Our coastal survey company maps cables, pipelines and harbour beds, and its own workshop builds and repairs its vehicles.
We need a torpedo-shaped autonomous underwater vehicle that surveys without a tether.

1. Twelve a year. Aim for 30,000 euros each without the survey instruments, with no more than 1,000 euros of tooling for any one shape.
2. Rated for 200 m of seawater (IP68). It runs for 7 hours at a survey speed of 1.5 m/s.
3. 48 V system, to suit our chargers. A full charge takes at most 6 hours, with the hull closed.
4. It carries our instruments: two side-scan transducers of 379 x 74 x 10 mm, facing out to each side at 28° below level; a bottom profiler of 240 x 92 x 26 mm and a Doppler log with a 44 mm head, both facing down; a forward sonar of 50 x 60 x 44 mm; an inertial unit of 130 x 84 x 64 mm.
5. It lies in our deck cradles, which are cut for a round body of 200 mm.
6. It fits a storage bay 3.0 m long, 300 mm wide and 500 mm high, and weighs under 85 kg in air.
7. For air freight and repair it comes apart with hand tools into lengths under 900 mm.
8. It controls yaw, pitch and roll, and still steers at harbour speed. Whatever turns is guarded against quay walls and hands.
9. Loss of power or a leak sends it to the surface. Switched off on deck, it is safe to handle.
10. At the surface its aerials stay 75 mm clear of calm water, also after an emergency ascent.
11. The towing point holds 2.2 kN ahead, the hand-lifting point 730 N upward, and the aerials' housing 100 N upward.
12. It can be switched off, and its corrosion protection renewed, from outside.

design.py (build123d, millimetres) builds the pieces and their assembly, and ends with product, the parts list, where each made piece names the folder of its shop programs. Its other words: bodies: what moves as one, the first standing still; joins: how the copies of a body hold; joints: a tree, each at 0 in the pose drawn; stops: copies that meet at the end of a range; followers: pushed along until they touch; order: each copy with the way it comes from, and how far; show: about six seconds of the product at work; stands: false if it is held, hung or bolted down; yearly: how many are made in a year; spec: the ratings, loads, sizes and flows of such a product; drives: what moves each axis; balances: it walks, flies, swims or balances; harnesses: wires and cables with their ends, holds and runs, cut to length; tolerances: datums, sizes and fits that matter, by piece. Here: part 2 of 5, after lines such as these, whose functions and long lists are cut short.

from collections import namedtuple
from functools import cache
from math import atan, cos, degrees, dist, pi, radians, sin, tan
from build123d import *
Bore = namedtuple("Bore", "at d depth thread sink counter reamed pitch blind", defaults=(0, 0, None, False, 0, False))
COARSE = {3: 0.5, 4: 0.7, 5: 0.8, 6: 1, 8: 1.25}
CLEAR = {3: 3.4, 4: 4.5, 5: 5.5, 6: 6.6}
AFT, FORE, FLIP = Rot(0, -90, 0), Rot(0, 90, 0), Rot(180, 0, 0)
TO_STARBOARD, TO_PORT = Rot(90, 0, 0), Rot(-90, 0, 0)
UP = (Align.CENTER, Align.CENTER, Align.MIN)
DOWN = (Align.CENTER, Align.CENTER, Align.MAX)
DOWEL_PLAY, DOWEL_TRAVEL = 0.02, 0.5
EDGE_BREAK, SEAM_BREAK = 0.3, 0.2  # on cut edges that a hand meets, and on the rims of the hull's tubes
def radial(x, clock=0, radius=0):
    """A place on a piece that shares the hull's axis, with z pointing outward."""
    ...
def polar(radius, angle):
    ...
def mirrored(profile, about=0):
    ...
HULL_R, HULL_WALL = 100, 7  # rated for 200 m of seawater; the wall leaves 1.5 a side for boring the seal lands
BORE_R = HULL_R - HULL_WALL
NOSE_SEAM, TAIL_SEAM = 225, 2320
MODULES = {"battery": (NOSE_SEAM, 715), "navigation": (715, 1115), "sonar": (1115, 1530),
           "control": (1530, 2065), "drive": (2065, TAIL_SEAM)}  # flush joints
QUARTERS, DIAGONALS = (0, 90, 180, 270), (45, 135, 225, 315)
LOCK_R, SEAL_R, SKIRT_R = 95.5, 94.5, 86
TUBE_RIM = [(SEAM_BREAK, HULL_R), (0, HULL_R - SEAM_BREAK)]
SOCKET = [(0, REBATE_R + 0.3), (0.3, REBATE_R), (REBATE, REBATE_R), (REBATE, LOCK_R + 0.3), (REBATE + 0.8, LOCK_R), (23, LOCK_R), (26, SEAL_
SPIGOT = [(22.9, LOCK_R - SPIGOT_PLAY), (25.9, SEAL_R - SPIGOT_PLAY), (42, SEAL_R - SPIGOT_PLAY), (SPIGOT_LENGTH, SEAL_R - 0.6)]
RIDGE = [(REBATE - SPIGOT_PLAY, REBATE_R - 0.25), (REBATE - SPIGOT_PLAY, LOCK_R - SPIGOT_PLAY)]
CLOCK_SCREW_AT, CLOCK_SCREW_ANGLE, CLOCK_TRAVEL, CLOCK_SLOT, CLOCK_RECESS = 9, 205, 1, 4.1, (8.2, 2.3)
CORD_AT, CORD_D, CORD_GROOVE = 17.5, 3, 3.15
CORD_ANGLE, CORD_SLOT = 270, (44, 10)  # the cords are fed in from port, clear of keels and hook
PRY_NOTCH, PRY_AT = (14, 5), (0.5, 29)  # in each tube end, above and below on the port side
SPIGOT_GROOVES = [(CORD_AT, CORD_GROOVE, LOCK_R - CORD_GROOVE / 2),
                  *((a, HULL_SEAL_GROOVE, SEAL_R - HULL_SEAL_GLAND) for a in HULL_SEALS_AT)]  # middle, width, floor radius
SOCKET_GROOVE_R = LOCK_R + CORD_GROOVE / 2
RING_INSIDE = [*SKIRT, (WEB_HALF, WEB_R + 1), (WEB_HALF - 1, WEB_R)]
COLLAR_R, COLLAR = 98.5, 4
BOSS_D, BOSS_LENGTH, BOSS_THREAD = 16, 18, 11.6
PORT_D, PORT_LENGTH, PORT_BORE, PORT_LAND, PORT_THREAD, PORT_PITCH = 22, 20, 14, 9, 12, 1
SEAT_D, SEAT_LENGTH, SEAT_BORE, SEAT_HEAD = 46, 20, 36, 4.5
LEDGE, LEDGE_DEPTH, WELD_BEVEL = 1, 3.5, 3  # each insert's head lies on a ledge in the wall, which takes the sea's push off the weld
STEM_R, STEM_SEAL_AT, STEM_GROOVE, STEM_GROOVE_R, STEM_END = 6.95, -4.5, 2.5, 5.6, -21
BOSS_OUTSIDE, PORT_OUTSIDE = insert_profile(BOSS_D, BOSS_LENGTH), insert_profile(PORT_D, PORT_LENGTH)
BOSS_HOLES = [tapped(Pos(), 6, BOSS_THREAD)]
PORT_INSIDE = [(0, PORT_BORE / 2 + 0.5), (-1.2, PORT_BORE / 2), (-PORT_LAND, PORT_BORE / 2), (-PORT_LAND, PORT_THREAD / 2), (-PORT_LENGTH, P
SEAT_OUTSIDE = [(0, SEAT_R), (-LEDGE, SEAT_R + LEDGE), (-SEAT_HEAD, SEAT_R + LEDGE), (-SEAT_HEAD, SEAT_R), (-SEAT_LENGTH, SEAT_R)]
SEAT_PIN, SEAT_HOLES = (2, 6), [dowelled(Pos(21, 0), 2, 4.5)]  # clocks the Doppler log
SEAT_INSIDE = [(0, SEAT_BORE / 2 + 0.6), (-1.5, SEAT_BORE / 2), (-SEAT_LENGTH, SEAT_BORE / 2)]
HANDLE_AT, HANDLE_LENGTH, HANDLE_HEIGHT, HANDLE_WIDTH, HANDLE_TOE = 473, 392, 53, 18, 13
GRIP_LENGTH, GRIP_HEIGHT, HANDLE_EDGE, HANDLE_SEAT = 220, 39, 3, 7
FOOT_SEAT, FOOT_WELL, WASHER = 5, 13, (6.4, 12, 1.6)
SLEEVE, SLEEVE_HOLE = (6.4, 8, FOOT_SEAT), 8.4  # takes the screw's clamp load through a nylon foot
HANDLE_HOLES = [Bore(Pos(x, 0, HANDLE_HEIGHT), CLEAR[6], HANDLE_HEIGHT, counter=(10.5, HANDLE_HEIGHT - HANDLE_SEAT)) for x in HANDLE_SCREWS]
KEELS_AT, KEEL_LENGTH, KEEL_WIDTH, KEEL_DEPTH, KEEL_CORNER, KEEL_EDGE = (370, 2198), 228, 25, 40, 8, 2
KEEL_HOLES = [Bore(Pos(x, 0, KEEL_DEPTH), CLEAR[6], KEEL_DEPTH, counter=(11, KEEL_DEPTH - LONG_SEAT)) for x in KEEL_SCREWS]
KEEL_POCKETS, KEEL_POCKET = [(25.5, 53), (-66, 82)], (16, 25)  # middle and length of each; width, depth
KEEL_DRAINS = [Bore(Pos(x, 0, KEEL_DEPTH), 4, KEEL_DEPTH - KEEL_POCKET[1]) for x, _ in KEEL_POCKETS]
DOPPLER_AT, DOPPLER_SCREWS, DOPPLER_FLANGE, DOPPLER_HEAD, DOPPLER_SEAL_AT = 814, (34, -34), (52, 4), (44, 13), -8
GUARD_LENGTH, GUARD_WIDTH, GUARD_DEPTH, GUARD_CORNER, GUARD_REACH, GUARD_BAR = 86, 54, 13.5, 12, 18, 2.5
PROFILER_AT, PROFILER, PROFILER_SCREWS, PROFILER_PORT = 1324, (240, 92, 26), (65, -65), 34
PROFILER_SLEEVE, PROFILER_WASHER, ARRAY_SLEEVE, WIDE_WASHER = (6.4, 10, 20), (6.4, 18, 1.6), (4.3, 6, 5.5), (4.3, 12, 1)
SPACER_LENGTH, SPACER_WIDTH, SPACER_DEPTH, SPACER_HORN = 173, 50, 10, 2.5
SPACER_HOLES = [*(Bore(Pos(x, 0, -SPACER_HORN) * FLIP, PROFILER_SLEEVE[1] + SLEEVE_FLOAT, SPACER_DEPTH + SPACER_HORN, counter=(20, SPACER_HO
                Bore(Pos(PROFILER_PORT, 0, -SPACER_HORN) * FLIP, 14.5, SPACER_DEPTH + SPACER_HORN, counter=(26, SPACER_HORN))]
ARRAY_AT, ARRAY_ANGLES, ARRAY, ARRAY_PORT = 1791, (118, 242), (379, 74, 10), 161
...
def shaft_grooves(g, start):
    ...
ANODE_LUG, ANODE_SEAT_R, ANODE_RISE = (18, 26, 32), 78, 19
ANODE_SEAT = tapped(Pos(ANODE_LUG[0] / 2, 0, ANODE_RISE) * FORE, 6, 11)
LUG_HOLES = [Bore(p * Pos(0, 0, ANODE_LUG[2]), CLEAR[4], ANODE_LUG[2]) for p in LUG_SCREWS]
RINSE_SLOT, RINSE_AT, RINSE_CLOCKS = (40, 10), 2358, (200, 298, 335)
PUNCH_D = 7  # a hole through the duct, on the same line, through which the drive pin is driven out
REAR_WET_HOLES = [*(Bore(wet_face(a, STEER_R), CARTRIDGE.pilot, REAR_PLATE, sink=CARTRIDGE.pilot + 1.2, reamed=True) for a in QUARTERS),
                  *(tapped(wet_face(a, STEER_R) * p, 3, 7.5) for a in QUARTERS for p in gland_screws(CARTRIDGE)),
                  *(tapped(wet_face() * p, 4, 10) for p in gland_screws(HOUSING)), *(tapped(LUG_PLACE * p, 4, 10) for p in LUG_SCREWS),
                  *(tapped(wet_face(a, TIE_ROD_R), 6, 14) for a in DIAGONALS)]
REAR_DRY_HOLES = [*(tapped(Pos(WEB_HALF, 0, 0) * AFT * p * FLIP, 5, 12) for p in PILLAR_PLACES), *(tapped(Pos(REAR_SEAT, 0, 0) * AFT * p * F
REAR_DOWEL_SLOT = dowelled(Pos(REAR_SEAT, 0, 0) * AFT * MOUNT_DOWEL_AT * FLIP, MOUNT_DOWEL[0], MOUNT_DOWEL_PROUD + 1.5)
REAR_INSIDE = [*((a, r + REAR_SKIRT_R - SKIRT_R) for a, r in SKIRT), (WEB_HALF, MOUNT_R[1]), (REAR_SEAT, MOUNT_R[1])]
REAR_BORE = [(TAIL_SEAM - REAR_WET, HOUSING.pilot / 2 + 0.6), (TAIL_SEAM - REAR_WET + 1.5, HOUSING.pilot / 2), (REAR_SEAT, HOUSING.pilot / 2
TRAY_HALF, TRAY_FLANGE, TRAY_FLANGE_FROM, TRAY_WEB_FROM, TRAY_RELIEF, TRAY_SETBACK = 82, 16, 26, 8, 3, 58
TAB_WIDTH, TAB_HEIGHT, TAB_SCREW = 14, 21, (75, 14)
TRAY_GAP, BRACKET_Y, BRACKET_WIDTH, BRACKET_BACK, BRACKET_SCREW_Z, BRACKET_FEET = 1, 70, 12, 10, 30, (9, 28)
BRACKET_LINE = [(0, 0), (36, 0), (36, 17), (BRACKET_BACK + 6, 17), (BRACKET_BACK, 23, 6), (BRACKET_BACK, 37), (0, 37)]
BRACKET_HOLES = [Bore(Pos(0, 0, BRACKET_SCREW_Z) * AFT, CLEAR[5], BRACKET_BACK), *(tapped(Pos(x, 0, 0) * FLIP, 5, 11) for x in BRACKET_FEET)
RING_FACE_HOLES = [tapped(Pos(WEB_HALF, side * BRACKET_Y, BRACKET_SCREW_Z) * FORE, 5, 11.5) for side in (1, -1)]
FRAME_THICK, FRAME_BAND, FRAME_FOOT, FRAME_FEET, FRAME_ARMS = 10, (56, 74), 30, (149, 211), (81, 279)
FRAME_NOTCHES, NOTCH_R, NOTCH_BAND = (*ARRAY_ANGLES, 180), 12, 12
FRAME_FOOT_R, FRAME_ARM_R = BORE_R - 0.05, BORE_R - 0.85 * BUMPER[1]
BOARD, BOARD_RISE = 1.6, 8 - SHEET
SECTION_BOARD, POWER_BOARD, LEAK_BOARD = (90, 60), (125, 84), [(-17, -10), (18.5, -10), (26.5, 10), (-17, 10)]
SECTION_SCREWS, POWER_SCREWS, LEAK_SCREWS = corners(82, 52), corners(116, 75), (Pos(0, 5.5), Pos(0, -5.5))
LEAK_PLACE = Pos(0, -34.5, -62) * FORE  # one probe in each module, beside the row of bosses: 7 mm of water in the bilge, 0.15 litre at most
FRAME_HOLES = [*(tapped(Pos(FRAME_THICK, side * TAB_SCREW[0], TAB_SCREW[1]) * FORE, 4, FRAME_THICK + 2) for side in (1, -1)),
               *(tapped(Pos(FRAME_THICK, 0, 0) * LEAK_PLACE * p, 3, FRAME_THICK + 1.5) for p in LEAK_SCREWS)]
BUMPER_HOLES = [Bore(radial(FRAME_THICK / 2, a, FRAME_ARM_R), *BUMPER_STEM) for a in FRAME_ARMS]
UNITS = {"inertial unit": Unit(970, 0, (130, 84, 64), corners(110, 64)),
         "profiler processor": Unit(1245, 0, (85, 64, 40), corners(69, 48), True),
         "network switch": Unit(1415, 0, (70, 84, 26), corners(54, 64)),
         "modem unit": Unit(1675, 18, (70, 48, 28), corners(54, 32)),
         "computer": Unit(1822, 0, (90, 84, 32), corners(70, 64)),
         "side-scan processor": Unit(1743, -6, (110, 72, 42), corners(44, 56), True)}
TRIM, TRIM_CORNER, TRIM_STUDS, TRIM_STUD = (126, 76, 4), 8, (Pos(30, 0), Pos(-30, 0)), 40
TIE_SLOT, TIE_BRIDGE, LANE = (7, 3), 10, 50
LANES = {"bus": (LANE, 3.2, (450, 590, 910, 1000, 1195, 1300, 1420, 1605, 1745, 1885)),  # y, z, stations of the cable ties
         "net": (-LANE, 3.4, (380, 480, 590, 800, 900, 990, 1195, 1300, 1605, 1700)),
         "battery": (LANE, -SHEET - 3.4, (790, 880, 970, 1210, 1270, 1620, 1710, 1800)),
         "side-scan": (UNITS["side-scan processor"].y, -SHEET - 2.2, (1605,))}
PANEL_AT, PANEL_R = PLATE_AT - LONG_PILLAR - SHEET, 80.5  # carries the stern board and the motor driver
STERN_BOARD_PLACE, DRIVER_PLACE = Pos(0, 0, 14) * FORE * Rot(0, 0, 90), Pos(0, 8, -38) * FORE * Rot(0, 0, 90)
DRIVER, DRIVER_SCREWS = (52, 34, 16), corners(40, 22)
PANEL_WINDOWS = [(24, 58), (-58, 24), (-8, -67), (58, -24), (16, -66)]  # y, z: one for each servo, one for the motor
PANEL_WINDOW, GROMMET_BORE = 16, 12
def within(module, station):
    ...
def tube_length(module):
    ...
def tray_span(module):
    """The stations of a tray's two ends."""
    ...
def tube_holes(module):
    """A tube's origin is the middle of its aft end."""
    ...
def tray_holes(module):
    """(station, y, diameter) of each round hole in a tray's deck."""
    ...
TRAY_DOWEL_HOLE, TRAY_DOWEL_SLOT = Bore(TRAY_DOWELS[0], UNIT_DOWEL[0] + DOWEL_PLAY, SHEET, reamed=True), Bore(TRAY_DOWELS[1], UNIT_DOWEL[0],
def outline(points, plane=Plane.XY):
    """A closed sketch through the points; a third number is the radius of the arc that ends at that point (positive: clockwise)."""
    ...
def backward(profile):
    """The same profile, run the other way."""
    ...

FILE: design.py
def turn(profile, axis=Axis.Z, mode=Mode.ADD):
    revolve(outline(profile, Plane.XY if axis == Axis.X else Plane.ZX), axis, mode=mode)


def groove(middle, width, floor, mouth, axis=Axis.Z):
    turn([(middle - width / 2, floor), (middle + width / 2, floor), (middle + width / 2, mouth), (middle - width / 2, mouth)], axis, Mode.SUBTRACT)


def drill_size(hole):
    return round((hole.d - hole.pitch) * 20) / 20


def drill(holes):
    """Cuts the holes, each with its drill point, thread, countersink or counterbore."""
    tools = []
    for hole in holes:
        r = drill_size(hole) / 2
        with BuildPart(mode=Mode.PRIVATE) as tool:
            turn([(0, 0), (0, r), (-hole.depth, r), (-hole.depth - (0 if hole.blind else r / tan(radians(59))), 0)])
            if hole.thread:
                Cylinder(hole.d / 2, hole.thread, align=DOWN)
            if hole.sink:
                Cone(r, hole.sink / 2, hole.sink / 2 - r, align=DOWN)
            if hole.counter:
                Cylinder(hole.counter[0] / 2, hole.counter[1], align=DOWN)
        tools.append(hole.at * tool.part)
    add(tools, mode=Mode.SUBTRACT)


def dowel_slot(hole):
    """The mouth of the slot for a dowel of the hole's size; it runs along the x of the hole's place."""
    with BuildSketch(Plane(hole.at), mode=Mode.PRIVATE) as sketch:
        SlotCenterToCenter(2 * DOWEL_TRAVEL, hole.d + DOWEL_PLAY)
    return sketch.sketch


def saddle(pads):
    """Hollows a fitting's foot to the hull, with a flat seat on each boss or port: (x, diameter)."""
    with Locations((0, 0, -HULL_R)):
        Cylinder(HULL_R, 600, rotation=(0, 90, 0), mode=Mode.SUBTRACT)
    for x, d in pads:
        with Locations((x, 0, 0.02)):
            Cylinder(d / 2 + 2, 5, align=DOWN, mode=Mode.SUBTRACT)


def foil(height, nose, chord, thick, crest=0.3):
    """A symmetrical section with its leading edge at x = nose, thickest at crest of the chord, and a blunt trailing edge."""
    side = [(nose - chord, 0.6 + thick / 40), (nose - 0.62 * chord, 0.35 * thick), (nose - crest * chord, thick / 2), (nose - crest * chord / 4, 0.37 * thick)]
    with BuildSketch(Plane.XY.offset(height), mode=Mode.PRIVATE) as sketch:
        with BuildLine():
            skin = Spline(*side, (nose, 0), *((x, -y) for x, y in side[::-1]))
            Line(skin @ 1, skin @ 0)
        make_face()
    return sketch.sketch


def spindle(line, origin, slopes, grow=0):
    """Half the section of a fairing that follows a line of (station, radius), with x = 0 at the station origin."""
    points = [(origin - s, r + grow) for s, r in line]
    with BuildSketch(mode=Mode.PRIVATE) as sketch:
        with BuildLine():
            Spline(*points, tangents=[(-1, slope) for slope in slopes])
            Polyline(points[-1], (points[-1][0], 0), (points[0][0], 0), points[0])
        make_face()
    return sketch.sketch


def bent_leg(flat, rise):
    """The section of a sheet bent square: its outer corner is the origin, and the legs run along +u and +v."""
    outer = BEND_R + SHEET
    return [(flat, 0), (outer, 0), (0, outer, outer), (0, rise), (SHEET, rise), (SHEET, outer), (outer, SHEET, -BEND_R), (flat, SHEET)]


def clock_slot(x, play=0):
    """The clocking screw's slot, and the flat-floored recess for its head."""
    for width, depth in ((CLOCK_SLOT, HULL_WALL), CLOCK_RECESS):
        with BuildSketch(Plane(radial(x, CLOCK_SCREW_ANGLE, HULL_R)), mode=Mode.PRIVATE) as slot:
            SlotCenterToCenter(2 * CLOCK_TRAVEL, width + play)
        extrude(slot.sketch, depth, both=True, mode=Mode.SUBTRACT)


def stem(top, screwed=False):
    """The sealed stem with which a fitting enters a hull port; z = 0 is the hull's skin."""
    lower = SCREWED_STEM if screwed else [(STEM_END, 5), (-PORT_LAND + 0.5, 5), *SCREWED_STEM[3:]]
    turn([(STEM_END, 0), *lower, (top, STEM_R), (top, 0)])
    groove(STEM_SEAL_AT, STEM_GROOVE, STEM_GROOVE_R, PORT_BORE)


# ================================================================ pressure hull
def hull_tube(module):
    length = tube_length(module)
    with BuildPart() as tube:
        turn([*TUBE_RIM, *SOCKET, *mirrored(TUBE_RIM + SOCKET, length / 2)[::-1]], Axis.X)
        for x in (CORD_AT, length - CORD_AT):
            groove(x, CORD_GROOVE, SOCKET_GROOVE_R, BORE_R, Axis.X)
        with BuildSketch(Plane(radial(0, CORD_ANGLE, HULL_R))):
            with Locations((CORD_AT, 0), (length - CORD_AT, 0)):
                SlotOverall(*CORD_SLOT, rotation=90)
        extrude(amount=2 * HULL_WALL, both=True, mode=Mode.SUBTRACT)
        with BuildSketch():
            with Locations(PRY_AT, (length - PRY_AT[0], PRY_AT[1])):
                SlotOverall(*PRY_NOTCH, rotation=90)
        extrude(amount=HULL_R, both=True, mode=Mode.SUBTRACT)
        for x in (CLOCK_SCREW_AT, length - CLOCK_SCREW_AT):
            clock_slot(x)
        if within(module, DOPPLER_AT):
            drill([Bore(radial(MODULES[module][1] - DOPPLER_AT, 180, HULL_R + 1), SEAT_D, 2 * HULL_WALL, counter=(SEAT_D + 2 * LEDGE, SEAT_HEAD + 1))])
        drill(tube_holes(module))
    return tube.part


def make_battery_tube():
    return hull_tube("battery")


def make_navigation_tube():
    return hull_tube("navigation")


def make_sonar_tube():
    return hull_tube("sonar")


def make_control_tube():
    return hull_tube("control")


def make_drive_tube():
    return hull_tube("drive")


def spigot_grooves(side):
    for middle, width, floor in SPIGOT_GROOVES:
        groove(side * middle, width, floor, HULL_R, Axis.X)


def make_joint_ring():
    half = [*RIDGE, *SPIGOT, *RING_INSIDE]
    with BuildPart() as ring:
        turn([*half, *mirrored(half)[::-1]], Axis.X)
        spigot_grooves(1)
        spigot_grooves(-1)
        drill(RING_RIM_HOLES + RING_FACE_HOLES)
    return ring.part


def make_front_bulkhead():
    with BuildPart() as bulkhead:
        turn([*FRONT_WET_INSIDE[::-1], *FRONT_WET_OUTSIDE, *mirrored(BULKHEAD_SPIGOT + BULKHEAD_INSIDE)], Axis.X)
        spigot_grooves(-1)
        groove(NOSE_CORD_AT, *SPIGOT_GROOVES[0][1:], HULL_R, Axis.X)
        drill([*FRONT_FACE_HOLES, FRONT_DOWEL_HOLE, *FRONT_RIM_HOLES])
        extrude(dowel_slot(FRONT_DOWEL_SLOT), -FRONT_DOWEL_SLOT.depth, mode=Mode.SUBTRACT)
    return bulkhead.part


def make_rear_bulkhead():
    with BuildPart() as bulkhead:
        turn([*REAR_WET_OUTSIDE, *BULKHEAD_SPIGOT, *REAR_INSIDE, *REAR_BORE[::-1]], Axis.X)
        spigot_grooves(1)
        drill(REAR_WET_HOLES + REAR_DRY_HOLES + REAR_RIM_HOLES)
        extrude(dowel_slot(REAR_DOWEL_SLOT), -REAR_DOWEL_SLOT.depth, mode=Mode.SUBTRACT)
    return bulkhead.part


def make_hull_boss():
    with BuildPart() as boss:
        turn([(0, 0), *BOSS_OUTSIDE, (-BOSS_LENGTH, 0)])
        drill(BOSS_HOLES)
    return boss.part


def make_hull_port():
    with BuildPart() as port:
        turn([*PORT_OUTSIDE, *PORT_INSIDE[::-1]])
    return port.part


def make_doppler_seat():
    with BuildPart() as seat:
        turn([*SEAT_OUTSIDE, *SEAT_INSIDE[::-1]])
        drill(SEAT_HOLES)
    return seat.part


# ================================================================ outside fittings
def arch_radius(span, rise):
    return span ** 2 / (8 * rise) + rise / 2


HANDLE_LINE = [(-HANDLE_LENGTH / 2, 0), (-HANDLE_LENGTH / 2, HANDLE_TOE), (HANDLE_LENGTH / 2, HANDLE_TOE, arch_radius(HANDLE_LENGTH, HANDLE_HEIGHT - HANDLE_TOE)),
               (HANDLE_LENGTH / 2, 0), (GRIP_LENGTH / 2, 0), (-GRIP_LENGTH / 2, 0, -arch_radius(GRIP_LENGTH, GRIP_HEIGHT))]


def handle_outline():
    with BuildSketch(Plane.XZ, mode=Mode.PRIVATE) as sketch:
        add(outline(HANDLE_LINE))
        fillet(sketch.vertices().group_by(Axis.Y)[-1], 2 * HANDLE_EDGE)
    return sketch.sketch


def make_handle():
    with BuildPart() as handle:
        extrude(handle_outline(), HANDLE_WIDTH / 2, both=True)
        fillet([e for e in handle.faces().filter_by(Axis.Y).edges() if (e @ 0.5).Z > 1], HANDLE_EDGE)
        drill(HANDLE_HOLES)
    return handle.part


def make_keel():
    with BuildPart() as keel:
        with BuildSketch():
            RectangleRounded(KEEL_LENGTH, KEEL_WIDTH, KEEL_CORNER)
        extrude(amount=KEEL_DEPTH)
        fillet(keel.edges().group_by(Axis.Z)[-1], KEEL_EDGE)
        drill(KEEL_HOLES)
    return keel.part


def keel_pockets():
    with BuildSketch(mode=Mode.PRIVATE) as sketch:
        for x, length in KEEL_POCKETS:
            with Locations((x, 0)):
                SlotOverall(length, KEEL_POCKET[0])
    return sketch.sketch


def make_aft_keel():
    blank = make_keel()
    with BuildPart() as keel:
        add(blank)
        extrude(keel_pockets(), KEEL_POCKET[1], mode=Mode.SUBTRACT)
        drill(KEEL_DRAINS)
    return keel.part


def foot_holes(screws, top):
    return [Bore(Pos(x, 0, top), SLEEVE_HOLE, top + 1, counter=(FOOT_WELL, top - FOOT_SEAT)) for x in screws]


def doppler_flange(play=0):
    """Two flats keep it within the guard."""
    with BuildSketch(mode=Mode.PRIVATE) as sketch:
        Circle(DOPPLER_FLANGE[0] / 2 + play)
        Rectangle(2 * DOPPLER_FLANGE[0], SEAT_D + 2 * (LEDGE + play), mode=Mode.INTERSECT)
    return sketch.sketch


def make_doppler_guard():
    with BuildPart() as guard:
        with BuildSketch(Plane.XY.offset(-4)):
            RectangleRounded(GUARD_LENGTH, GUARD_WIDTH, GUARD_CORNER)
        extrude(amount=GUARD_DEPTH + 4)
        with BuildSketch(Plane.XY.offset(GUARD_DEPTH)):  # the fender bar ahead of the head
            with Locations((GUARD_REACH / 2, 0)):
                RectangleRounded(GUARD_LENGTH + GUARD_REACH, GUARD_WIDTH, GUARD_CORNER)
                RectangleRounded(GUARD_LENGTH + GUARD_REACH - 2 * GUARD_BAR, GUARD_WIDTH - 2 * GUARD_BAR, GUARD_CORNER - GUARD_BAR, mode=Mode.SUBTRACT)
        extrude(amount=-GUARD_BAR)
        saddle([(x, BOSS_D) for x in DOPPLER_SCREWS])
        extrude(doppler_flange(0.25), DOPPLER_FLANGE[1], both=True, mode=Mode.SUBTRACT)
        Cylinder(DOPPLER_HEAD[0] / 2 + 0.3, GUARD_DEPTH, align=UP, mode=Mode.SUBTRACT)
        drill(foot_holes(DOPPLER_SCREWS, GUARD_DEPTH))
    return guard.part


def make_profiler_spacer():
    with BuildPart() as spacer:
        with BuildSketch(Plane.XY.offset(-SPACER_HORN)):
            RectangleRounded(SPACER_LENGTH, SPACER_WIDTH, 2)
        extrude(amount=SPACER_DEPTH + SPACER_HORN)
        saddle([*((x, BOSS_D) for x in PROFILER_SCREWS), (PROFILER_PORT, PORT_D)])
        drill([hole._replace(counter=None) for hole in SPACER_HOLES])
    return spacer.part


def make_array_backing():
    with BuildPart() as backing:
        with BuildSketch():
            RectangleRounded(*BACKING[:2], BACKING_CORNER)
        extrude(amount=BACKING[2])
        chamfer(backing.faces().filter_by(Axis.Z).edges(), EDGE_BREAK)
        drill(BACKING_HOLES)
    return backing.part


def make_array_wedge():
    with BuildPart() as wedge:
        with Locations((0, sum(WEDGE_Y) / 2)):
            Box(ARRAY[0], WEDGE_Y[1] - WEDGE_Y[0], ARRAY[2], align=DOWN)
        saddle([])
        with Locations(*WEDGE_PEGS):
            Cylinder(WEDGE_PEG[0] / 2, WEDGE_PEG[1], align=UP)
        chamfer(wedge.edges().group_by(Axis.Z)[-1], 0.5)
    return wedge.part


def make_pinger_fairing():
    with BuildPart() as stub:
        with BuildSketch(Plane.XY.offset(-2)):
            RectangleRounded(STUB_LENGTH, STUB_WIDTH, STUB_CORNER)
        extrude(amount=STUB_DEPTH + 2)
        fillet(stub.edges().group_by(Axis.Z)[-1], 2)
        saddle([(x, BOSS_D) for x in STUB_SCREWS])
        with BuildSketch(Plane.YZ):  # cradle
            SlotOverall(2 * PINGER_D + 0.2, PINGER_D + 0.4, rotation=90)
        extrude(amount=PINGER_LENGTH / 2 + 0.2, both=True, mode=Mode.SUBTRACT)
        with BuildSketch():  # sound window
            SlotOverall(PINGER_LENGTH - 16, PINGER_D / 2)
        extrude(amount=STUB_DEPTH, mode=Mode.SUBTRACT)
        drill(foot_holes(STUB_SCREWS, STUB_DEPTH))
    return stub.part


def make_modem_base():
    ports = [BASE_AT - MODEM_AT, BASE_AT - VENT_AT]
    with BuildPart() as base:
        with BuildSketch(Plane.XY.offset(-2)):
            SlotOverall(BASE_LENGTH, BASE_WIDTH)
        extrude(amount=BASE_TOP + 2)
        chamfer(base.edges().group_by(Axis.Z)[-1], 1.5)
        saddle([(x, PORT_D) for x in ports])
        drill([Bore(Pos(x, 0, BASE_TOP), PORT_BORE + 0.5, 5) for x in ports])
    return base.part


def make_vent_plug():
    with BuildPart() as plug:
        turn([(STEM_END, 0), *VENT_OUTSIDE, *backward(VENT_DOME)])
        groove(STEM_SEAL_AT, STEM_GROOVE, STEM_GROOVE_R, PORT_BORE)
        groove(*VENT_RELIEF, PORT_BORE)
        turn([(VENT_TOP, 0), *VENT_INSIDE, (STEM_END, VENT_BORE / 2), (STEM_END, 0)], mode=Mode.SUBTRACT)
        with Locations((0, 0, VENT_TOP)):
            Box(PORT_D + 2, *VENT_SLOT, align=DOWN, mode=Mode.SUBTRACT)
    return plug.part


def hull_plate(length, arc):
    with BuildPart() as plate:
        with BuildSketch(Plane.XZ.rotated((-arc / 2, 0, 0))):
            with Locations((0, HULL_R + LABEL_THICK / 2)):
                Rectangle(length, LABEL_THICK)
        revolve(axis=Axis.X, revolution_arc=arc)
    return plate.part


def make_name_plate():
    return hull_plate(*NAME_PLATE[2:])


def make_switch_plate():
    """Marks where the magnet is held to the hull, and keeps it off the paint."""
    return hull_plate(*SWITCH_PLATE[2:])


def make_mast():
    with BuildPart() as mast:
        loft([foil(*row, crest=row[1] / row[2]) for row in MAST_FOILS])
        saddle([(0, PORT_D), *((x, BOSS_D) for x in MAST_SCREWS)])
        with Locations((MAST_AT - CAPSULE_FRONT - CAPSULE_R, 0, CAPSULE_RISE)):
            add(capsule_bed(), mode=Mode.SUBTRACT)
        for side in (1, -1):  # the flute down each flank
            for height, _, _, thick in MAST_FOILS:
                with BuildSketch(Plane.XY.offset(height)):
                    with Locations((0, side * (thick / 2 + MAST_GROOVE_R / 2))):
                        Circle(MAST_GROOVE_R)
            loft(mode=Mode.SUBTRACT)
        with BuildSketch(Plane.YZ):  # flood slot in the leading edge
            with Locations((0, 46)):
                Rectangle(2, 38)
            with Locations((0, 28)):
                SlotOverall(9, 4)
        extrude(amount=2 * MAST_FOILS[0][1], mode=Mode.SUBTRACT)
        with BuildSketch(Plane.XY.offset(FOOT_SEAT)):  # flooded hollow between the screws
            with Locations((sum(MAST_SCREWS) / 2, 0)):
                SlotCenterToCenter(MAST_SCREWS[0] - MAST_SCREWS[1], FOOT_WELL)
        extrude(amount=MAST_TOP, mode=Mode.SUBTRACT)
        drill([Bore(Pos(0, 0, MAST_TOP), PORT_BORE + 0.6, MAST_TOP + 1), Bore(Pos(0, 0, 20) * FORE, 4, -MAST_SCREWS[0]),
               *(Bore(Pos(x, 0, FOOT_SEAT), SLEEVE_HOLE, FOOT_SEAT + 1) for x in MAST_SCREWS)])
        drill([*(Bore(place * Pos(0, 0, 3), 6, 14) for place in MAST_INSERTS), Bore(POST * Pos(0, 0, 1), POST_D + 0.4, POST_DROP + 2, sink=POST_D + 3, blind=True)])
        drill([Bore(POST * POST_SCREW * Pos(0, 0, 5), CLEAR[3], 15.5, counter=(6.2, 5), blind=True)])
    return mast.part


def capsule_bed():
    r, aft = CAPSULE_R + 0.1, 2 * CAPSULE_R + CAPSULE_FRONT - CAPSULE_END
    with BuildPart(mode=Mode.PRIVATE) as bed:
        turn([(aft - r, 0), (aft, r, r), (0, r), (r, 0, r)], Axis.X)
    return bed.part


def make_mast_tube():
    with BuildPart() as tube:
        turn([(MAST_TUBE_END, MAST_TUBE_BORE / 2), *MAST_TUBE_OUTSIDE, *MAST_TUBE_NECK[::-1], (MAST_TUBE_TOP, MAST_TUBE_BORE / 2)])
        groove(*MAST_CLIP_GROOVE, PORT_BORE)
        groove(*NECK_RELIEF, PORT_BORE)
        for z in (STEM_SEAL_AT, NECK_SEAL_AT):
            groove(z, STEM_GROOVE, STEM_GROOVE_R, PORT_BORE)
    return tube.part

def make_capsule_post():
    with BuildPart() as post:
        with Locations((0, 0, POST_THREAD)):
            Cylinder(POST_D / 2, POST_THREAD + POST_DROP, align=DOWN)
        chamfer(post.edges().filter_by(GeomType.CIRCLE), POST_D / 10)
        drill(POST_HOLES)
    return post.part


def make_capsule():
    with BuildPart() as capsule:
        turn([*CAPSULE_OUTSIDE, *CAPSULE_LAP[::-1], *CAPSULE_INSIDE], Axis.X)
        drill(CAPSULE_HOLES)
    return capsule.part


def make_capsule_dome():
    with BuildPart() as dome:
        turn([*DOME_OUTSIDE, *DOME_INSIDE], Axis.X)
        drill([DOME_SOCKET])
    return dome.part


def make_beacon_sled():
    with BuildPart() as sled:
        with Locations((0, 0, -BEACON_DROP - 8)):
            Box(BEACON_BOARD[0], 20, CAPSULE_R, align=DOWN)
        with Locations([p * Pos(0, 0, -BEACON_DROP) for p in BEACON_SCREWS]):
            Cylinder(3.5, 10, align=DOWN)
            Cylinder(1.15, 10, align=DOWN, mode=Mode.SUBTRACT)
        Cylinder(CAPSULE_BORE_R - 0.05, BEACON_BOARD[0], rotation=(0, 90, 0), mode=Mode.INTERSECT)
    return sled.part


# ================================================================ nose
def nose_section(origin, grow=0):
    return spindle(NOSE_LINE, origin, (0.9, 0), grow)


def make_nose_cap():
    with BuildPart() as cap:
        turn([*CAP_OUTSIDE, *CAP_PILOT[::-1], *CAP_INSIDE], Axis.X)
        drill(CAP_HOLES)
    return cap.part


def hatch_horn(play=0):
    """An arc about the hinge, so that it leaves the nose through a slot of its own size."""
    start, end = HORN_ARC[0], HORN_ARC[1] + 4 * play
    with BuildPart(mode=Mode.PRIVATE) as horn:
        with BuildSketch(Plane.XY.rotated((0, -end, 0))):
            with Locations((HORN_R, HORN_Y)):
                Rectangle(HORN_WIDTH + 2 * play, HORN_THICK + 2 * play)
        revolve(axis=Axis.Y, revolution_arc=end - start)
    return horn.part


def nose_room():
    """The flooded room in the nose, round the weight's well, the seats of magnet and plunger and the deck pin's guide."""
    with BuildPart(mode=Mode.PRIVATE) as room:
        revolve(nose_section(0, -FAIRING_WALL - 0.5), Axis.X)
        split(bisect_by=Plane.YZ.offset(-CAP_SEAM - FAIRING_FLANGE), keep=Keep.BOTTOM)
        with Locations((-WEIGHT_AT, 0, WEIGHT_LENGTH - WEIGHT_DROP + 4)):
            Cylinder(WELL_FLARE[1] + 3.5, HULL_R, align=DOWN, mode=Mode.SUBTRACT)
        with Locations(NOSE_HINGE * DECK_PIN):
            Cylinder(HORN_WIDTH / 2 + 0.5, 2 * DECK_PIN_LENGTH + 16, mode=Mode.SUBTRACT)
        with Locations((-MAGNET_AT, 0, MAGNET_LENGTH - MAGNET_DROP + MAGNET_ROOF)):
            Cylinder(MAGNET_D / 2 + 5, HULL_R, align=DOWN, mode=Mode.SUBTRACT)
        with Locations((-PLUNGER_AT, PLUNGER_Y, PLUNGER[1] - PLUNGER_DROP + MAGNET_ROOF)):
            Cylinder(PLUNGER[0], HULL_R, align=DOWN, mode=Mode.SUBTRACT)
    return room.part


def make_nose_fairing():
    land, lip = LOCK_R + FAIRING_PLAY, COLLAR_R + FAIRING_PLAY
    with BuildPart() as nose:
        revolve(nose_section(0), Axis.X)
        add(nose_room(), mode=Mode.SUBTRACT)
        turn([(0, 0), (0, CAP_PILOT_R), (-CAP_SEAM - FAIRING_FLANGE - 1, CAP_PILOT_R), (-CAP_SEAM - FAIRING_FLANGE - 1, 0)], Axis.X, Mode.SUBTRACT)
        turn([(x - NOSE_SEAM, r) for x, r in ((0, 0), (0, lip), (COLLAR, lip), (COLLAR, land), (NOSE_LAND + 1, land), (NOSE_LAND + 1, 0))], Axis.X, Mode.SUBTRACT)
        groove(NOSE_CORD_AT - NOSE_SEAM, NOSE_GROOVE, LOCK_R + NOSE_GROOVE / 2, BORE_R, Axis.X)
        clock_slot(NOSE_SCREW_AT - NOSE_SEAM, FAIRING_PLAY)
        with Locations(radial(NOSE_CORD_AT - NOSE_SEAM, CORD_ANGLE, HULL_R)):  # cord entry
            Box(CORD_SLOT[1], CORD_SLOT[0], 4 * FAIRING_WALL, mode=Mode.SUBTRACT)
        with Locations((-NOSE_SEAM, 0, -HULL_R)):  # slot for the hook's tongue
            Box(2 * (NOSE_SEAM - HOOK_TONGUE[0] + 1), HOOK_THICK + 1, 4 * FAIRING_WALL, mode=Mode.SUBTRACT)
        with Locations((-WEIGHT_AT, 0, WEIGHT_LENGTH - WEIGHT_DROP + 0.5)):
            Cylinder(WELL_R, HULL_R, align=DOWN, mode=Mode.SUBTRACT)
            Cylinder(WEIGHT_D / 4, 10, mode=Mode.SUBTRACT)  # lets water in behind the falling weight
        with Locations((-WEIGHT_AT, 0, -WEIGHT_DROP)):
            Cone(WELL_FLARE[1], WELL_R, WELL_FLARE[0], align=UP, mode=Mode.SUBTRACT)
            Cylinder(WELL_FLARE[1], WELL_FLARE[0], align=DOWN, mode=Mode.SUBTRACT)
        add(NOSE_HINGE * hatch_horn(2 * FAIRING_PLAY), mode=Mode.SUBTRACT)
        with Locations(NOSE_HINGE * DECK_PIN):
            Cylinder(4.5, 20, align=UP, mode=Mode.SUBTRACT)
        with Locations((-MAGNET_AT, 0, MAGNET_LENGTH - MAGNET_DROP)):
            Cylinder(MAGNET_D / 2 + 0.2, HULL_R, align=DOWN, mode=Mode.SUBTRACT)
            Cylinder(CLEAR[4] / 2, 3 * MAGNET_ROOF, mode=Mode.SUBTRACT)
            with Locations(Rot(0, 0, MAGNET_TURN) * Pos(0, PLUG_WINDOW[1], MAGNET_ROOF + 1)):
                Box(PLUG_WINDOW[0], PLUG_WINDOW[0] - 2, MAGNET_LENGTH + MAGNET_ROOF, align=(Align.CENTER, Align.MIN, Align.MAX), mode=Mode.SUBTRACT)
        with Locations((-PLUNGER_AT, PLUNGER_Y, PLUNGER[1] - PLUNGER_DROP)):
            Cylinder((PLUNGER[0] + GLUE_PLAY) / 2, HULL_R, align=DOWN, mode=Mode.SUBTRACT)
            with Locations((1.5, 0, -PLUNGER[1])):
                Cylinder(ANVIL_R + 3, HULL_R, align=DOWN, mode=Mode.SUBTRACT)
        with Locations((-MAGNET_AT + 1.5, 0, -MAGNET_DROP)):
            Cylinder(ARMATURE_D / 2 + 2.5, HULL_R, align=DOWN, mode=Mode.SUBTRACT)
        with Locations([radial(-CAP_SEAM, a, CAP_SCREW_R) * FORE for a in CAP_ANGLES]):
            Cylinder(2.5, FAIRING_FLANGE + 1, align=DOWN, mode=Mode.SUBTRACT)
        drill(GUIDE_HOLES)
        drill([CAP_VENT, Bore(NOSE_HINGE * DECK_PIN, *DECK_INSERT_SEAT, blind=True),
               Bore(radial(-190, -18, HULL_R), 5, 8),  # air leaves at the top
               Bore(radial(FRONT_RISE - WET_STATION, ANODE_CLOCK, HULL_R), ANODE[0] + 2 * ANODE_GAP, 12, blind=True)])
    return nose.part


def hook_outline():
    return outline([(HINGE_AT - p[0], HINGE_DROP - p[1], *p[2:]) for p in HOOK_LINE], Plane.XZ)


def make_hook():
    with BuildPart() as hook:
        extrude(hook_outline(), HOOK_THICK / 2, both=True)
        drill(HOOK_HOLES)
    return hook.part


def make_hook_block():
    with BuildPart() as block:
        with Locations((BLOCK[0] / 2, 0, 0)):
            Box(*BLOCK)
        with Locations((BLOCK[0] - BLOCK_SLOT[0] / 2, 0, 0)):
            Box(*BLOCK_SLOT, BLOCK[2], mode=Mode.SUBTRACT)
        drill(BLOCK_END_HOLES + BLOCK_PIN_HOLES + BLOCK_FOOT_DOWELS)
    return block.part


def make_hatch():
    """Its origin is the hinge."""
    with BuildPart() as hatch:
        with BuildPart(mode=Mode.PRIVATE) as skin:
            revolve(nose_section(HINGE_AT, HATCH_GAP + HATCH_THICK), Axis.X)
        with BuildPart(mode=Mode.PRIVATE) as nose:
            revolve(nose_section(HINGE_AT, HATCH_GAP), Axis.X)
            with Locations((HINGE_AT - WEIGHT_AT, 0, -WEIGHT_DROP)):  # pad under the weight
                Cylinder(WEIGHT_D / 4, 30, align=DOWN, mode=Mode.SUBTRACT)
            with Locations((HINGE_AT - MAGNET_AT, 0, PAD_SQUEEZE - MAGNET_DROP - ARMATURE_THICK - ARMATURE_PAD[2])):  # boss under the armature's pad
                Cylinder(ARMATURE_PAD[1] / 2 + 2, 30, align=DOWN, mode=Mode.SUBTRACT)
            with Locations((HINGE_AT - PLUNGER_AT, PLUNGER_Y, -PLUNGER_DROP - PLUNGER_PROUD)):  # anvil under the plunger
                Cylinder(ANVIL_R, 30, align=DOWN, mode=Mode.SUBTRACT)
            add(Pos(0, 0, -HINGE_DROP) * hatch_horn(), mode=Mode.SUBTRACT)
        with BuildSketch():
            with Locations((HINGE_AT - HATCH_TO + HATCH_WIDTH / 2, 0)):
                Circle(HATCH_WIDTH / 2)
            with Locations((HINGE_AT - (HATCH_FROM + WEIGHT_AT) / 2, 0)):
                SlotOverall(WEIGHT_AT - HATCH_FROM, MAGNET_D + 9)
            with Locations((HINGE_AT - WEIGHT_AT, HORN_Y - HORN_THICK)):  # ear under the horn
                Circle(HORN_WIDTH + 2)
            with Locations((HINGE_AT - PLUNGER_AT - PLUNGER[0], PLUNGER_Y)):  # and under the plunger
                SlotOverall(4 * PLUNGER[0], 1.5 * PLUNGER[0])
        extrude(amount=HULL_R / 2)
        add(hatch_horn())
        with Locations((0, 0, HINGE_DROP)):
            add(skin.part, mode=Mode.INTERSECT)
        extrude(outline([polar(KNUCKLE_R, -55), (32, 12.5), (32, 16), (0, 16), (0, KNUCKLE_R), (-KNUCKLE_R, 0, -KNUCKLE_R), (*polar(KNUCKLE_R, -55), -KNUCKLE_R)], Plane.XZ),
                KNUCKLE_WIDTH / 2, both=True)
        with Locations((0, 0, HINGE_DROP)):
            add(nose.part, mode=Mode.SUBTRACT)
        with Locations(Rot(0, 90 - HATCH_OPEN, 0) * Pos(LUG_R - KNUCKLE_R, 0, 0)):  # the slot's floor meets the hook when the hatch hangs open
            Box(2 * KNUCKLE_R, HOOK_THICK + 1, 4 * KNUCKLE_R, mode=Mode.SUBTRACT)
        drill([Bore(Pos(0, -KNUCKLE_WIDTH / 2, 0) * TO_STARBOARD, HINGE_PIN + 0.4, KNUCKLE_WIDTH),
               Bore(ARMATURE_SCREW * Pos(0, 0, 14 - ARMATURE_FLOAT), ARMATURE_STEM[0] + 0.7, 20, counter=(WIDE_WASHER[1] + 1, 14)), *HORN_HOLES])
    return hatch.part


ARMATURE_PLACE = Pos(HINGE_AT - MAGNET_AT, 0, HINGE_DROP - MAGNET_DROP - ARMATURE_THICK)
ARMATURE_SCREW = ARMATURE_PLACE * Pos(0, 0, -ARMATURE_STEM[1]) * FLIP


def make_armature():
    with BuildPart() as armature:
        turn([(-ARMATURE_STEM[1], 0), *ARMATURE_OUTSIDE, *ARMATURE_RIM[::-1], (ARMATURE_THICK, 0)])
        drill(ARMATURE_HOLES)
    return armature.part


def make_drop_weight():
    with BuildPart() as weight:
        turn([(WEIGHT_LENGTH, 0), *WEIGHT_OUTSIDE, (0, 0)])
    return weight.part


def make_deck_pin():
    with BuildPart() as pin:
        turn([(-DECK_PIN_LENGTH, 0), *DECK_PIN_SHANK, *DECK_PIN_KNOB[::-1], (DECK_PIN_KNOB[0][0], 0)])
        groove(*DECK_PIN_RELIEF, DECK_PIN_THREAD[0])
        drill(DECK_PIN_HOLES)
    return pin.part


def arm_cutouts():
    """Pivot hole and tilt slot, about the pivot."""
    with BuildSketch(mode=Mode.PRIVATE) as sketch:
        Circle(CLEAR[5] / 2)
        with BuildLine(mode=Mode.PRIVATE):
            swing = CenterArc((0, 0), SONAR_LOCK, 160, 40)
        SlotArc(swing, CLEAR[5])
    return sketch.sketch


def make_sonar_arm():
    reach = WET_STATION - SONAR_AT
    with BuildPart() as arm:
        extrude(outline(bent_leg(reach, ARM_FOOT)), ARM_HEIGHT / 2, both=True)
        with Locations(Pos(reach, 0, 0) * TO_PORT):
            Cylinder(ARM_HEIGHT / 2, SHEET, align=UP)
        extrude(Pos(reach, 0, 0) * TO_PORT * arm_cutouts(), SHEET, both=True, mode=Mode.SUBTRACT)
        drill([Bore(Pos(SHEET, y, z) * FORE, CLEAR[5], SHEET) for y, z in ARM_SCREWS])
    return arm.part


# ================================================================ tail
def make_tail_cone():
    """Its origin is the tail seam."""
    end, wet = TAIL_SEAM - TAIL_END, TAIL_SEAM - REAR_WET
    lip, land = COLLAR_R + FAIRING_PLAY, REAR_PILOT_R + FAIRING_PLAY
    with BuildPart() as cone:
        revolve(spindle(TAIL_LINE, TAIL_SEAM, (0, -0.7)), Axis.X)
        with BuildPart(mode=Mode.PRIVATE) as bulge:
            turn([(wet, 0), (wet, BULGE_R), (end + 26, BULGE_R), (end, 11, -35), (end, 0)], Axis.X)
        add([radial(0, a, STEER_R) * Rot(-90, 0, 0) * bulge.part for a in QUARTERS])
        with BuildPart(mode=Mode.SUBTRACT):  # flooded inside, with a ribbed column round each tie rod
            revolve(spindle(TAIL_LINE, TAIL_SEAM, (0, -0.7), -FAIRING_WALL - 0.5), Axis.X)
            split(bisect_by=Plane.YZ.offset(end + 6))
            with Locations([radial(wet, a, TIE_ROD_R) * AFT for a in DIAGONALS]):
                Cylinder(7, -end, align=UP, mode=Mode.SUBTRACT)
                Box(HULL_R, 3, -end, align=(Align.MIN, Align.CENTER, Align.MIN), mode=Mode.SUBTRACT)
        turn([(0, 0), (0, lip), (-COLLAR, lip), (-COLLAR, land), (wet, land), (wet, 0)], Axis.X, Mode.SUBTRACT)
        drill([Bore(Pos(end, 0, 0) * AFT, 2 * STERN_PILOT_R + 0.4, 8), *(Bore(radial(end, a, STEER_R) * AFT, 8, -end) for a in QUARTERS),
               *(Bore(radial(end, a, TIE_ROD_R) * AFT, CLEAR[6], -end) for a in DIAGONALS),
               Bore(radial(wet - ANODE_RISE, ANODE_CLOCK, HULL_R), ANODE[0] + 2 * ANODE_GAP, 12, blind=True)])
        with BuildSketch(*(Plane(radial(TAIL_SEAM - RINSE_AT, a, HULL_R)) for a in RINSE_CLOCKS)):
            SlotOverall(*RINSE_SLOT)
        extrude(amount=-12, mode=Mode.SUBTRACT)
    return cone.part


def make_anode_lug():
    with BuildPart() as lug:
        Box(*ANODE_LUG, align=UP)
        drill([*LUG_HOLES, ANODE_SEAT])
    return lug.part


def make_front_lug():
    with BuildPart() as lug:
        Box(*FRONT_LUG, align=UP)
        drill([*FRONT_LUG_HOLES, FRONT_SEAT])
    return lug.part


def vane_seats(x, play):
    with Locations([radial(x, a, VANE_BUSH_R + SMALL_BUSH[2]) for a in QUARTERS]):
        Cylinder((SMALL_BUSH[1] + play) / 2, SMALL_BUSH[2] + 2, align=DOWN, mode=Mode.SUBTRACT)


def make_stern_frame():
    """Hub cone, four struts and the front of the ring, in one. Its origin is the tail cone's end."""
    front, back, hub = TAIL_END - RING_FRONT, TAIL_END - VANE_AT, TAIL_END - HUB_END
    seat, pocket = (LARGE_BUSH[1] + GLUE_PLAY) / 2, VANE_AT - FORK_AT + FORK_FLOAT
    with BuildPart() as frame:
        turn([(5, 0), (5, STERN_PILOT_R - 1), (4, STERN_PILOT_R), (0, STERN_PILOT_R), (0, TAIL_LINE[-1][1]), (hub, HUB_R, 230), (hub, 0)], Axis.X)
        turn([(front, 78), (front, 87), (front - 13, RING_R, -17), (back, RING_R), (back, DUCT_R), (front - 12, DUCT_R), (front, 78, -13)], Axis.X)
        turn([(front, RING_SEAM[0]), (front, RING_SEAM[1]), (front - RING_SEAM[2], RING_SEAM[1]), (front - RING_SEAM[2], RING_SEAM[0])], Axis.X, Mode.SUBTRACT)
        with BuildSketch(Plane.YZ):
            with PolarLocations(STRUT_MIDDLE_R, 4):
                RectangleRounded(STRUT_DEPTH, STRUT_WIDTH, 4)
        extrude(amount=front - 10)
        for middle, chord, thick in STATORS:
            with BuildSketch(*(Plane(radial(middle, a, HUB_R - 2)) for a in QUARTERS)):
                Ellipse(chord / 2, thick / 2)
            extrude(amount=STEER_R - HUB_R)
        turn([(5, 0), (5, STERN_PILOT_R - 4), (-35, STERN_PILOT_R - 4), (hub + 25, 7), (hub + LARGE_BUSH[2], 5.6),
              (hub + LARGE_BUSH[2], seat), (hub, seat), (hub, 0)], Axis.X, Mode.SUBTRACT)
        for a in QUARTERS:  # each fork's pocket, a few degrees wider than the servo's range
            extrude(outline(FORK_POCKET, Plane(radial(back, a, STEER_R) * AFT)), pocket, dir=(1, 0, 0), mode=Mode.SUBTRACT)
        vane_seats(back, 2 * GLUE_PLAY)
        with Locations([radial(back, a, RING_R - 0.3) for a in QUARTERS]):  # a tongue over each stock's head
            Cylinder(VANE_LUG_R, STOCK_COVER, align=DOWN)
        drill([*(Bore(radial(back, a, STEER_R) * AFT, 7, -back, counter=(SMALL_BUSH[1] + GLUE_PLAY, pocket + SMALL_BUSH[2])) for a in QUARTERS),
               *(Bore(radial(-50, a, TIE_ROD_R) * AFT, CLEAR[6], 50, counter=(16, 50 + TAIL_END - TIE_NUT_SEAT)) for a in DIAGONALS),
               *(Bore(radial(front, a, NOZZLE_SCREW_R) * FORE, CLEAR[3], front - back, counter=(6.2, NOZZLE_SCREW_SEAT - RING_FRONT)) for a in DIAGONALS),
               Bore(radial(TAIL_END - PROP_PIN_AT, ANODE_CLOCK, HULL_R), PUNCH_D, HULL_R - DUCT_R + 2)])
    return frame.part


def make_nozzle():
    """The ring's aft half, which carries the vanes. Its origin is the plane of the vanes' stocks."""
    end = VANE_AT - RING_END
    with BuildPart() as nozzle:
        turn([(0, DUCT_R), (0, RING_R), (end + 2, 82, -80), (end + 2, 76, -3.3), (0, DUCT_R, 300)], Axis.X)
        with Locations([radial(0, a, VANE_BUSH_R + SMALL_BUSH[2]) for a in QUARTERS]):  # a lug round each bush, and the way in for the stock
            Cylinder(VANE_LUG_R, VANE_LUG_LENGTH, align=DOWN)
            Cylinder(VANE_LUG_R + FAIRING_PLAY, RING_R, align=UP, mode=Mode.SUBTRACT)
        vane_seats(0, GLUE_PLAY)
        with Locations([radial(0, a, NOZZLE_SCREW_R) * FORE for a in DIAGONALS]):
            Cylinder(2, 8, align=DOWN, mode=Mode.SUBTRACT)
    return nozzle.part


def make_propeller():
    with BuildPart() as propeller:
        with BuildPart(mode=Mode.PRIVATE) as blade:
            for r, chord, thick in BLADE:
                with BuildSketch(Plane.YZ.offset(r)):
                    Ellipse(chord / 2, thick / 2, rotation=degrees(atan(PROP_PITCH / (2 * pi * r))))
            loft()
            Cylinder(PROP_D / 2, 2 * PROP_HUB, rotation=(0, 0, 180), mode=Mode.INTERSECT)
        turn([(-PROP_HUB / 2, 5.6), (-PROP_HUB / 2, HUB_R), (PROP_HUB / 2 - 2, HUB_R), (PROP_HUB / 2, HUB_R - 2, 2), (PROP_HUB / 2, 5.15), (0.5 - PROP_HUB / 2, 5.15)])
        with PolarLocations(0, PROP_BLADES, 30 - SHAFT_TURN):
            add(blade.part)
        with BuildSketch(Plane.YZ):  # takes the drive pin
            with Locations((0, -PROP_HUB / 2)):
                Rectangle(3.3, 6)
        extrude(amount=11.5, both=True, mode=Mode.SUBTRACT)
    return propeller.part


def make_vane():
    """Its origin is the cross pin."""
    tip = VANE_FOILS[-1][0] - VANE_PIN_R
    with BuildPart() as vane:
        loft([foil(r - VANE_PIN_R, *rest) for r, *rest in VANE_FOILS])
        with Locations((0, 0, tip)):
            Cylinder(4.5, 0.8)
        drill([Bore(Pos(0, 0, tip + 0.4), 6.15, 24, sink=6.8), *VANE_HOLES])
    return vane.part


def make_vane_stock():
    with BuildPart() as stock:
        turn([(STOCK_OUTSIDE[0][0], 0), *STOCK_OUTSIDE, (STOCK_OUTSIDE[-1][0], 0)])
        drill(STOCK_HOLES)
    return stock.part


def make_tiller():
    with BuildPart() as tiller:
        turn([*TILLER_OUTSIDE, (TILLER_OUTSIDE[-1][0], 0)])
    return tiller.part


def fork_outline():
    half, gap = FORK_WIDTH / 2, FORK_SLOT / 2
    return outline([(0, half), (0, -half, -half), (FORK_TIP - 1.5, -half), (FORK_TIP, 1.5 - half), (FORK_TIP, -gap), (FORK_SLOT_FROM + gap, -gap),
                    (FORK_SLOT_FROM + gap, gap, gap), (FORK_TIP, gap), (FORK_TIP, half - 1.5), (FORK_TIP - 1.5, half)])


FORK_HOLES = [Bore(Pos(0, 0, FORK_THICK), FORK_SQUARE + 0.1, FORK_THICK)]


def make_fork():
    with BuildPart() as fork:
        extrude(fork_outline(), FORK_THICK, dir=(0, 0, 1))
        drill(FORK_HOLES)
        Box(FORK_SQUARE, FORK_SQUARE, FORK_THICK, align=UP, mode=Mode.SUBTRACT)
    return fork.part


def ground_shaft(g, start, end, thread, shoulder):
    """A length of ground bar: a flat for the coupling's set screw, two clip grooves, and a thread at the wet end."""
    r = g.shaft / 2
    turn([(0, 0), (0, r - 0.5), (0.5, r), *threaded_end(g, start, end, thread, shoulder)[::-1], (end - start, 0)])
    for middle, width, floor in (*shaft_grooves(g, start), thread_relief(start, thread, shoulder)):
        groove(middle, width, floor, g.shaft)
    with Locations((r - SHAFT_FLAT[0], 0, 0)):
        Box(g.shaft, g.shaft, SHAFT_FLAT[1], align=(Align.MIN, Align.CENTER, Align.MIN), mode=Mode.SUBTRACT)


def threaded_end(g, start, end, thread, shoulder):
    return [(end - start, thread / 2 - 0.6), (end - start - 0.6, thread / 2), (shoulder - start, thread / 2),
            (shoulder - start, g.shaft / 2 - 0.3), (shoulder - start - 0.8, g.shaft / 2)]


def thread_relief(start, thread, shoulder):
    width = {4: 1.1, 8: 2}[thread]
    return shoulder - start + width / 2, width, round(thread / 2 - 0.68 * COARSE[thread], 1)


PROP_SHAFT = (HOUSING, PROP_SHAFT_FROM, PROP_SHAFT_TO, 8, PROP_THREAD_FROM)
STEER_SHAFT = (CARTRIDGE, STEER_SHAFT_FROM, STEER_SHAFT_TO, 4, FORK_AT + FORK_THICK - 1)
PROP_SHAFT_HOLES = [Bore(Rot(0, 0, a) * Pos(HOUSING.shaft / 2, 0, PROP_PIN_AT - PROP_SHAFT_FROM) * FORE, 3, HOUSING.shaft, sink=4.2, reamed=True)
                    for a in (0, 180)]  # one hole, countersunk at both mouths, which the seals pass


def make_propeller_shaft():
    with BuildPart() as shaft:
        ground_shaft(*PROP_SHAFT)
        drill(PROP_SHAFT_HOLES)
    return shaft.part


def make_steering_shaft():
    with BuildPart() as shaft:
        ground_shaft(*STEER_SHAFT)
        with BuildSketch(Plane.XY.offset(FORK_AT - STEER_SHAFT_FROM)):  # the square that drives the fork
            Circle(CARTRIDGE.shaft)
            Rectangle(SHAFT_SQUARE, SHAFT_SQUARE, mode=Mode.SUBTRACT)
        extrude(amount=FORK_THICK, mode=Mode.SUBTRACT)
        r, z = CARTRIDGE.shaft / 2, FORK_AT - STEER_SHAFT_FROM
        for a in QUARTERS:  # a lead-in for the seals on each shoulder
            extrude(outline([(r - SQUARE_LEAD, z), (r + SQUARE_LEAD, z), (r + SQUARE_LEAD, z - 2 * SQUARE_LEAD)], Plane.XZ.rotated((0, 0, a))), r, both=True, mode=Mode.SUBTRACT)
    return shaft.part


def gland(g):
    dry_outside, dry_bore, wet_outside, wet_bore = gland_profiles(g)
    o_ring, *circlips = gland_grooves(g)
    with BuildPart() as housing:
        turn([*dry_outside, *wet_outside[::-1], *wet_bore, *dry_bore[::-1]])
        groove(*o_ring, g.flange)
        for seat in circlips:
            groove(*seat, g.shaft / 2)
        drill(gland_holes(g))
    return housing.part


def make_seal_cartridge():
    return gland(CARTRIDGE)


def make_shaft_housing():
    return gland(HOUSING)


def make_motor_mount():
    with BuildPart() as mount:
        turn([(MOUNT_ENDS[0], MOUNT_R[0]), *MOUNT_EDGE, *mirrored(MOUNT_EDGE, SHORT_PILLAR / 2)[::-1], (MOUNT_ENDS[1], MOUNT_R[0])])
        drill(MOUNT_HOLES + MOUNT_WINDOWS)
    return mount.part


def servo_windows(play):
    with BuildSketch(mode=Mode.PRIVATE) as sketch:
        with Locations([p * Pos(0, SERVO_OFFSET) for p in SERVO_PLACES]):
            RectangleRounded(SERVO[0] + 2 * play, SERVO[1] + 2 * play, 3 + play)
    return sketch.sketch

def drive_plate_outline(stock=0):
    with BuildSketch(mode=Mode.PRIVATE) as sketch:
        Circle(PLATE_R)
        Circle(MOTOR_PILOT / 2 + 0.02 - stock, mode=Mode.SUBTRACT)
        add(servo_windows(SERVO_PLAY - stock), mode=Mode.SUBTRACT)
    return sketch.sketch


def make_drive_plate():
    with BuildPart() as plate:
        extrude(drive_plate_outline(), PLATE_THICK)
        with Locations((0, 0, PLATE_THICK)):
            Cylinder(MOUNT_R[1], MOUNT_RECESS, align=DOWN, mode=Mode.SUBTRACT)
        drill(PLATE_HOLES)
    return plate.part


def panel_outline():
    """In y and z."""
    holes = [*((AFT * p, CLEAR[5]) for p in PILLAR_PLACES), *((STERN_BOARD_PLACE * p, 4.2) for p in SECTION_SCREWS),
             *((DRIVER_PLACE * p, CLEAR[4]) for p in DRIVER_SCREWS), *((LEAK_PLACE * p, CLEAR[3]) for p in LEAK_SCREWS)]
    with BuildSketch(mode=Mode.PRIVATE) as sketch:
        Circle(PANEL_R)
        with Locations(*PANEL_WINDOWS):
            Circle(PANEL_WINDOW / 2, mode=Mode.SUBTRACT)
        for place, d in holes:
            with Locations((place.position.Y, place.position.Z)):
                Circle(d / 2, mode=Mode.SUBTRACT)
    return sketch.sketch


def make_stern_panel():
    with BuildPart() as panel:
        extrude(Plane.YZ * panel_outline(), -SHEET)
    return panel.part


# ================================================================ racks
def tray_deck(module):
    """The flat part of a tray, up to where its bends begin. x runs forward from the joint ring's face."""
    fore, aft = tray_span(module)
    length, bend = aft - fore, BEND_R + SHEET
    with BuildSketch(mode=Mode.PRIVATE) as deck:
        ahead = (Align.MIN, Align.CENTER)
        with Locations((TRAY_GAP, 0)):
            Rectangle(length - TRAY_GAP - TRAY_WEB_FROM, 2 * (TRAY_HALF - bend), align=ahead)
        with Locations((length - TRAY_FLANGE_FROM, 0)):
            Rectangle(TRAY_FLANGE_FROM - TRAY_WEB_FROM, 2 * TRAY_HALF, align=ahead)
            with GridLocations(0, 2 * TRAY_HALF - TAB_WIDTH, 1, 2):
                Rectangle(TRAY_FLANGE_FROM - bend, TAB_WIDTH, align=ahead)
            with Locations([(TRAY_RELIEF / 2, side * TRAY_HALF) for side in (1, -1)]):
                SlotOverall(2 * (bend + TRAY_RELIEF), TRAY_RELIEF, rotation=90, mode=Mode.SUBTRACT)
        with Locations([(aft - s, y + side * TIE_BRIDGE / 2) for y, _, stations in LANES.values() for s in stations if within(module, s) for side in (1, -1)]):
            SlotOverall(*TIE_SLOT, mode=Mode.SUBTRACT)
        for s, y, d in tray_holes(module):
            with Locations((aft - s, y)):
                Circle(d / 2, mode=Mode.SUBTRACT)
    return deck.sketch


def tray(module):
    fore, aft = tray_span(module)
    length, bend = aft - fore, BEND_R + SHEET
    with BuildPart() as sheet:
        extrude(tray_deck(module), -SHEET)
        for side in (1, -1):
            flange = Plane((TRAY_GAP, side * TRAY_HALF, 0), (0, -side, 0), (side, 0, 0))
            extrude(outline(bent_leg(bend, TRAY_FLANGE), flange), length - TRAY_GAP - TRAY_FLANGE_FROM, dir=(1, 0, 0))
            tab = Plane((length, side * (TRAY_HALF - TAB_WIDTH / 2), -SHEET), (-1, 0, 0), (0, 1, 0))
            extrude(outline(bent_leg(bend, TAB_HEIGHT + SHEET), tab), TAB_WIDTH / 2, both=True)
        drill([Bore(Pos(length, side * TAB_SCREW[0], TAB_SCREW[1]) * FORE, CLEAR[4], SHEET) for side in (1, -1)])
        if module == "navigation":
            drill([TRAY_DOWEL_HOLE])
            extrude(dowel_slot(TRAY_DOWEL_SLOT), -SHEET, mode=Mode.SUBTRACT)
    return sheet.part


def make_battery_tray():
    return tray("battery")


def make_navigation_tray():
    return tray("navigation")


def make_sonar_tray():
    return tray("sonar")


def make_control_tray():
    return tray("control")


def make_tray_bracket():
    with BuildPart() as bracket:
        extrude(outline(BRACKET_LINE, Plane.XZ), BRACKET_WIDTH / 2, both=True)
        drill(BRACKET_HOLES)
    return bracket.part


def frame_outline():
    """In y and z: a cradle whose feet and arms slide in the tube, between the rows of bosses."""
    notches = [Rot(0, 0, a + 90) * Pos(FRAME_BAND[1], 0) for a in FRAME_NOTCHES]
    with BuildSketch(mode=Mode.PRIVATE) as window:
        Circle(FRAME_BAND[0])
        with Locations(notches):
            Circle(NOTCH_R + NOTCH_BAND, mode=Mode.SUBTRACT)
    with BuildSketch(mode=Mode.PRIVATE) as sketch:
        Circle(FRAME_BAND[1])
        with Locations([Rot(0, 0, a) for a in FRAME_FEET]):
            Rectangle(FRAME_FOOT, HULL_R, align=(Align.CENTER, Align.MIN))
        with Locations([Rot(0, 0, a) for a in FRAME_ARMS]):
            Rectangle(FRAME_FOOT, FRAME_ARM_R, align=(Align.CENTER, Align.MIN))
        Circle(FRAME_FOOT_R, mode=Mode.INTERSECT)
        add(window.sketch, mode=Mode.SUBTRACT)
        with Locations(notches):
            Circle(NOTCH_R, mode=Mode.SUBTRACT)
        with Locations((0, TAB_HEIGHT + 3)):
            Rectangle(2 * HULL_R, HULL_R, align=(Align.CENTER, Align.MIN), mode=Mode.SUBTRACT)
        fillet(sketch.vertices(), 3)
    return sketch.sketch


def make_tray_frame():
    with BuildPart() as frame:
        extrude(Plane.YZ * frame_outline(), FRAME_THICK)
        drill(FRAME_HOLES + BUMPER_HOLES)
    return frame.part


def trim_outline():
    with BuildSketch(mode=Mode.PRIVATE) as sketch:
        RectangleRounded(*TRIM[:2], TRIM_CORNER)
        with Locations(*TRIM_STUDS):
            Circle(4, mode=Mode.SUBTRACT)
        with Locations(UNITS["profiler processor"].screws):  # clear the heads of the screws in the tray
            Circle(5, mode=Mode.SUBTRACT)
    return sketch.sketch


def make_trim_plate():
    with BuildPart() as plate:
        extrude(trim_outline(), TRIM[2])
    return plate.part


def board_corners(size):
    return [(i * size[0] / 2, j * size[1] / 2) for i, j in ((1, 1), (-1, 1), (-1, -1), (1, -1))]


def bare_board(rim, screws):
    with BuildPart() as board:
        with BuildSketch():
            Polygon(*rim, align=None)
            with Locations(*screws):
                Circle(1.6, mode=Mode.SUBTRACT)
        extrude(amount=BOARD)
    return board.part


def make_power_board():
    return bare_board(board_corners(POWER_BOARD), POWER_SCREWS)


def make_section_board():
    return bare_board(board_corners(SECTION_BOARD), SECTION_SCREWS)


def make_leak_probe():
    return bare_board(LEAK_BOARD, LEAK_SCREWS)


def make_beacon_board():
    return bare_board(board_corners(BEACON_BOARD), BEACON_SCREWS)


# ================================================================ standard parts
KEY = {3: 2.5, 4: 3, 5: 4, 6: 5}
SMALL_KEY = {3: 2, 4: 2.5, 5: 3, 6: 4}
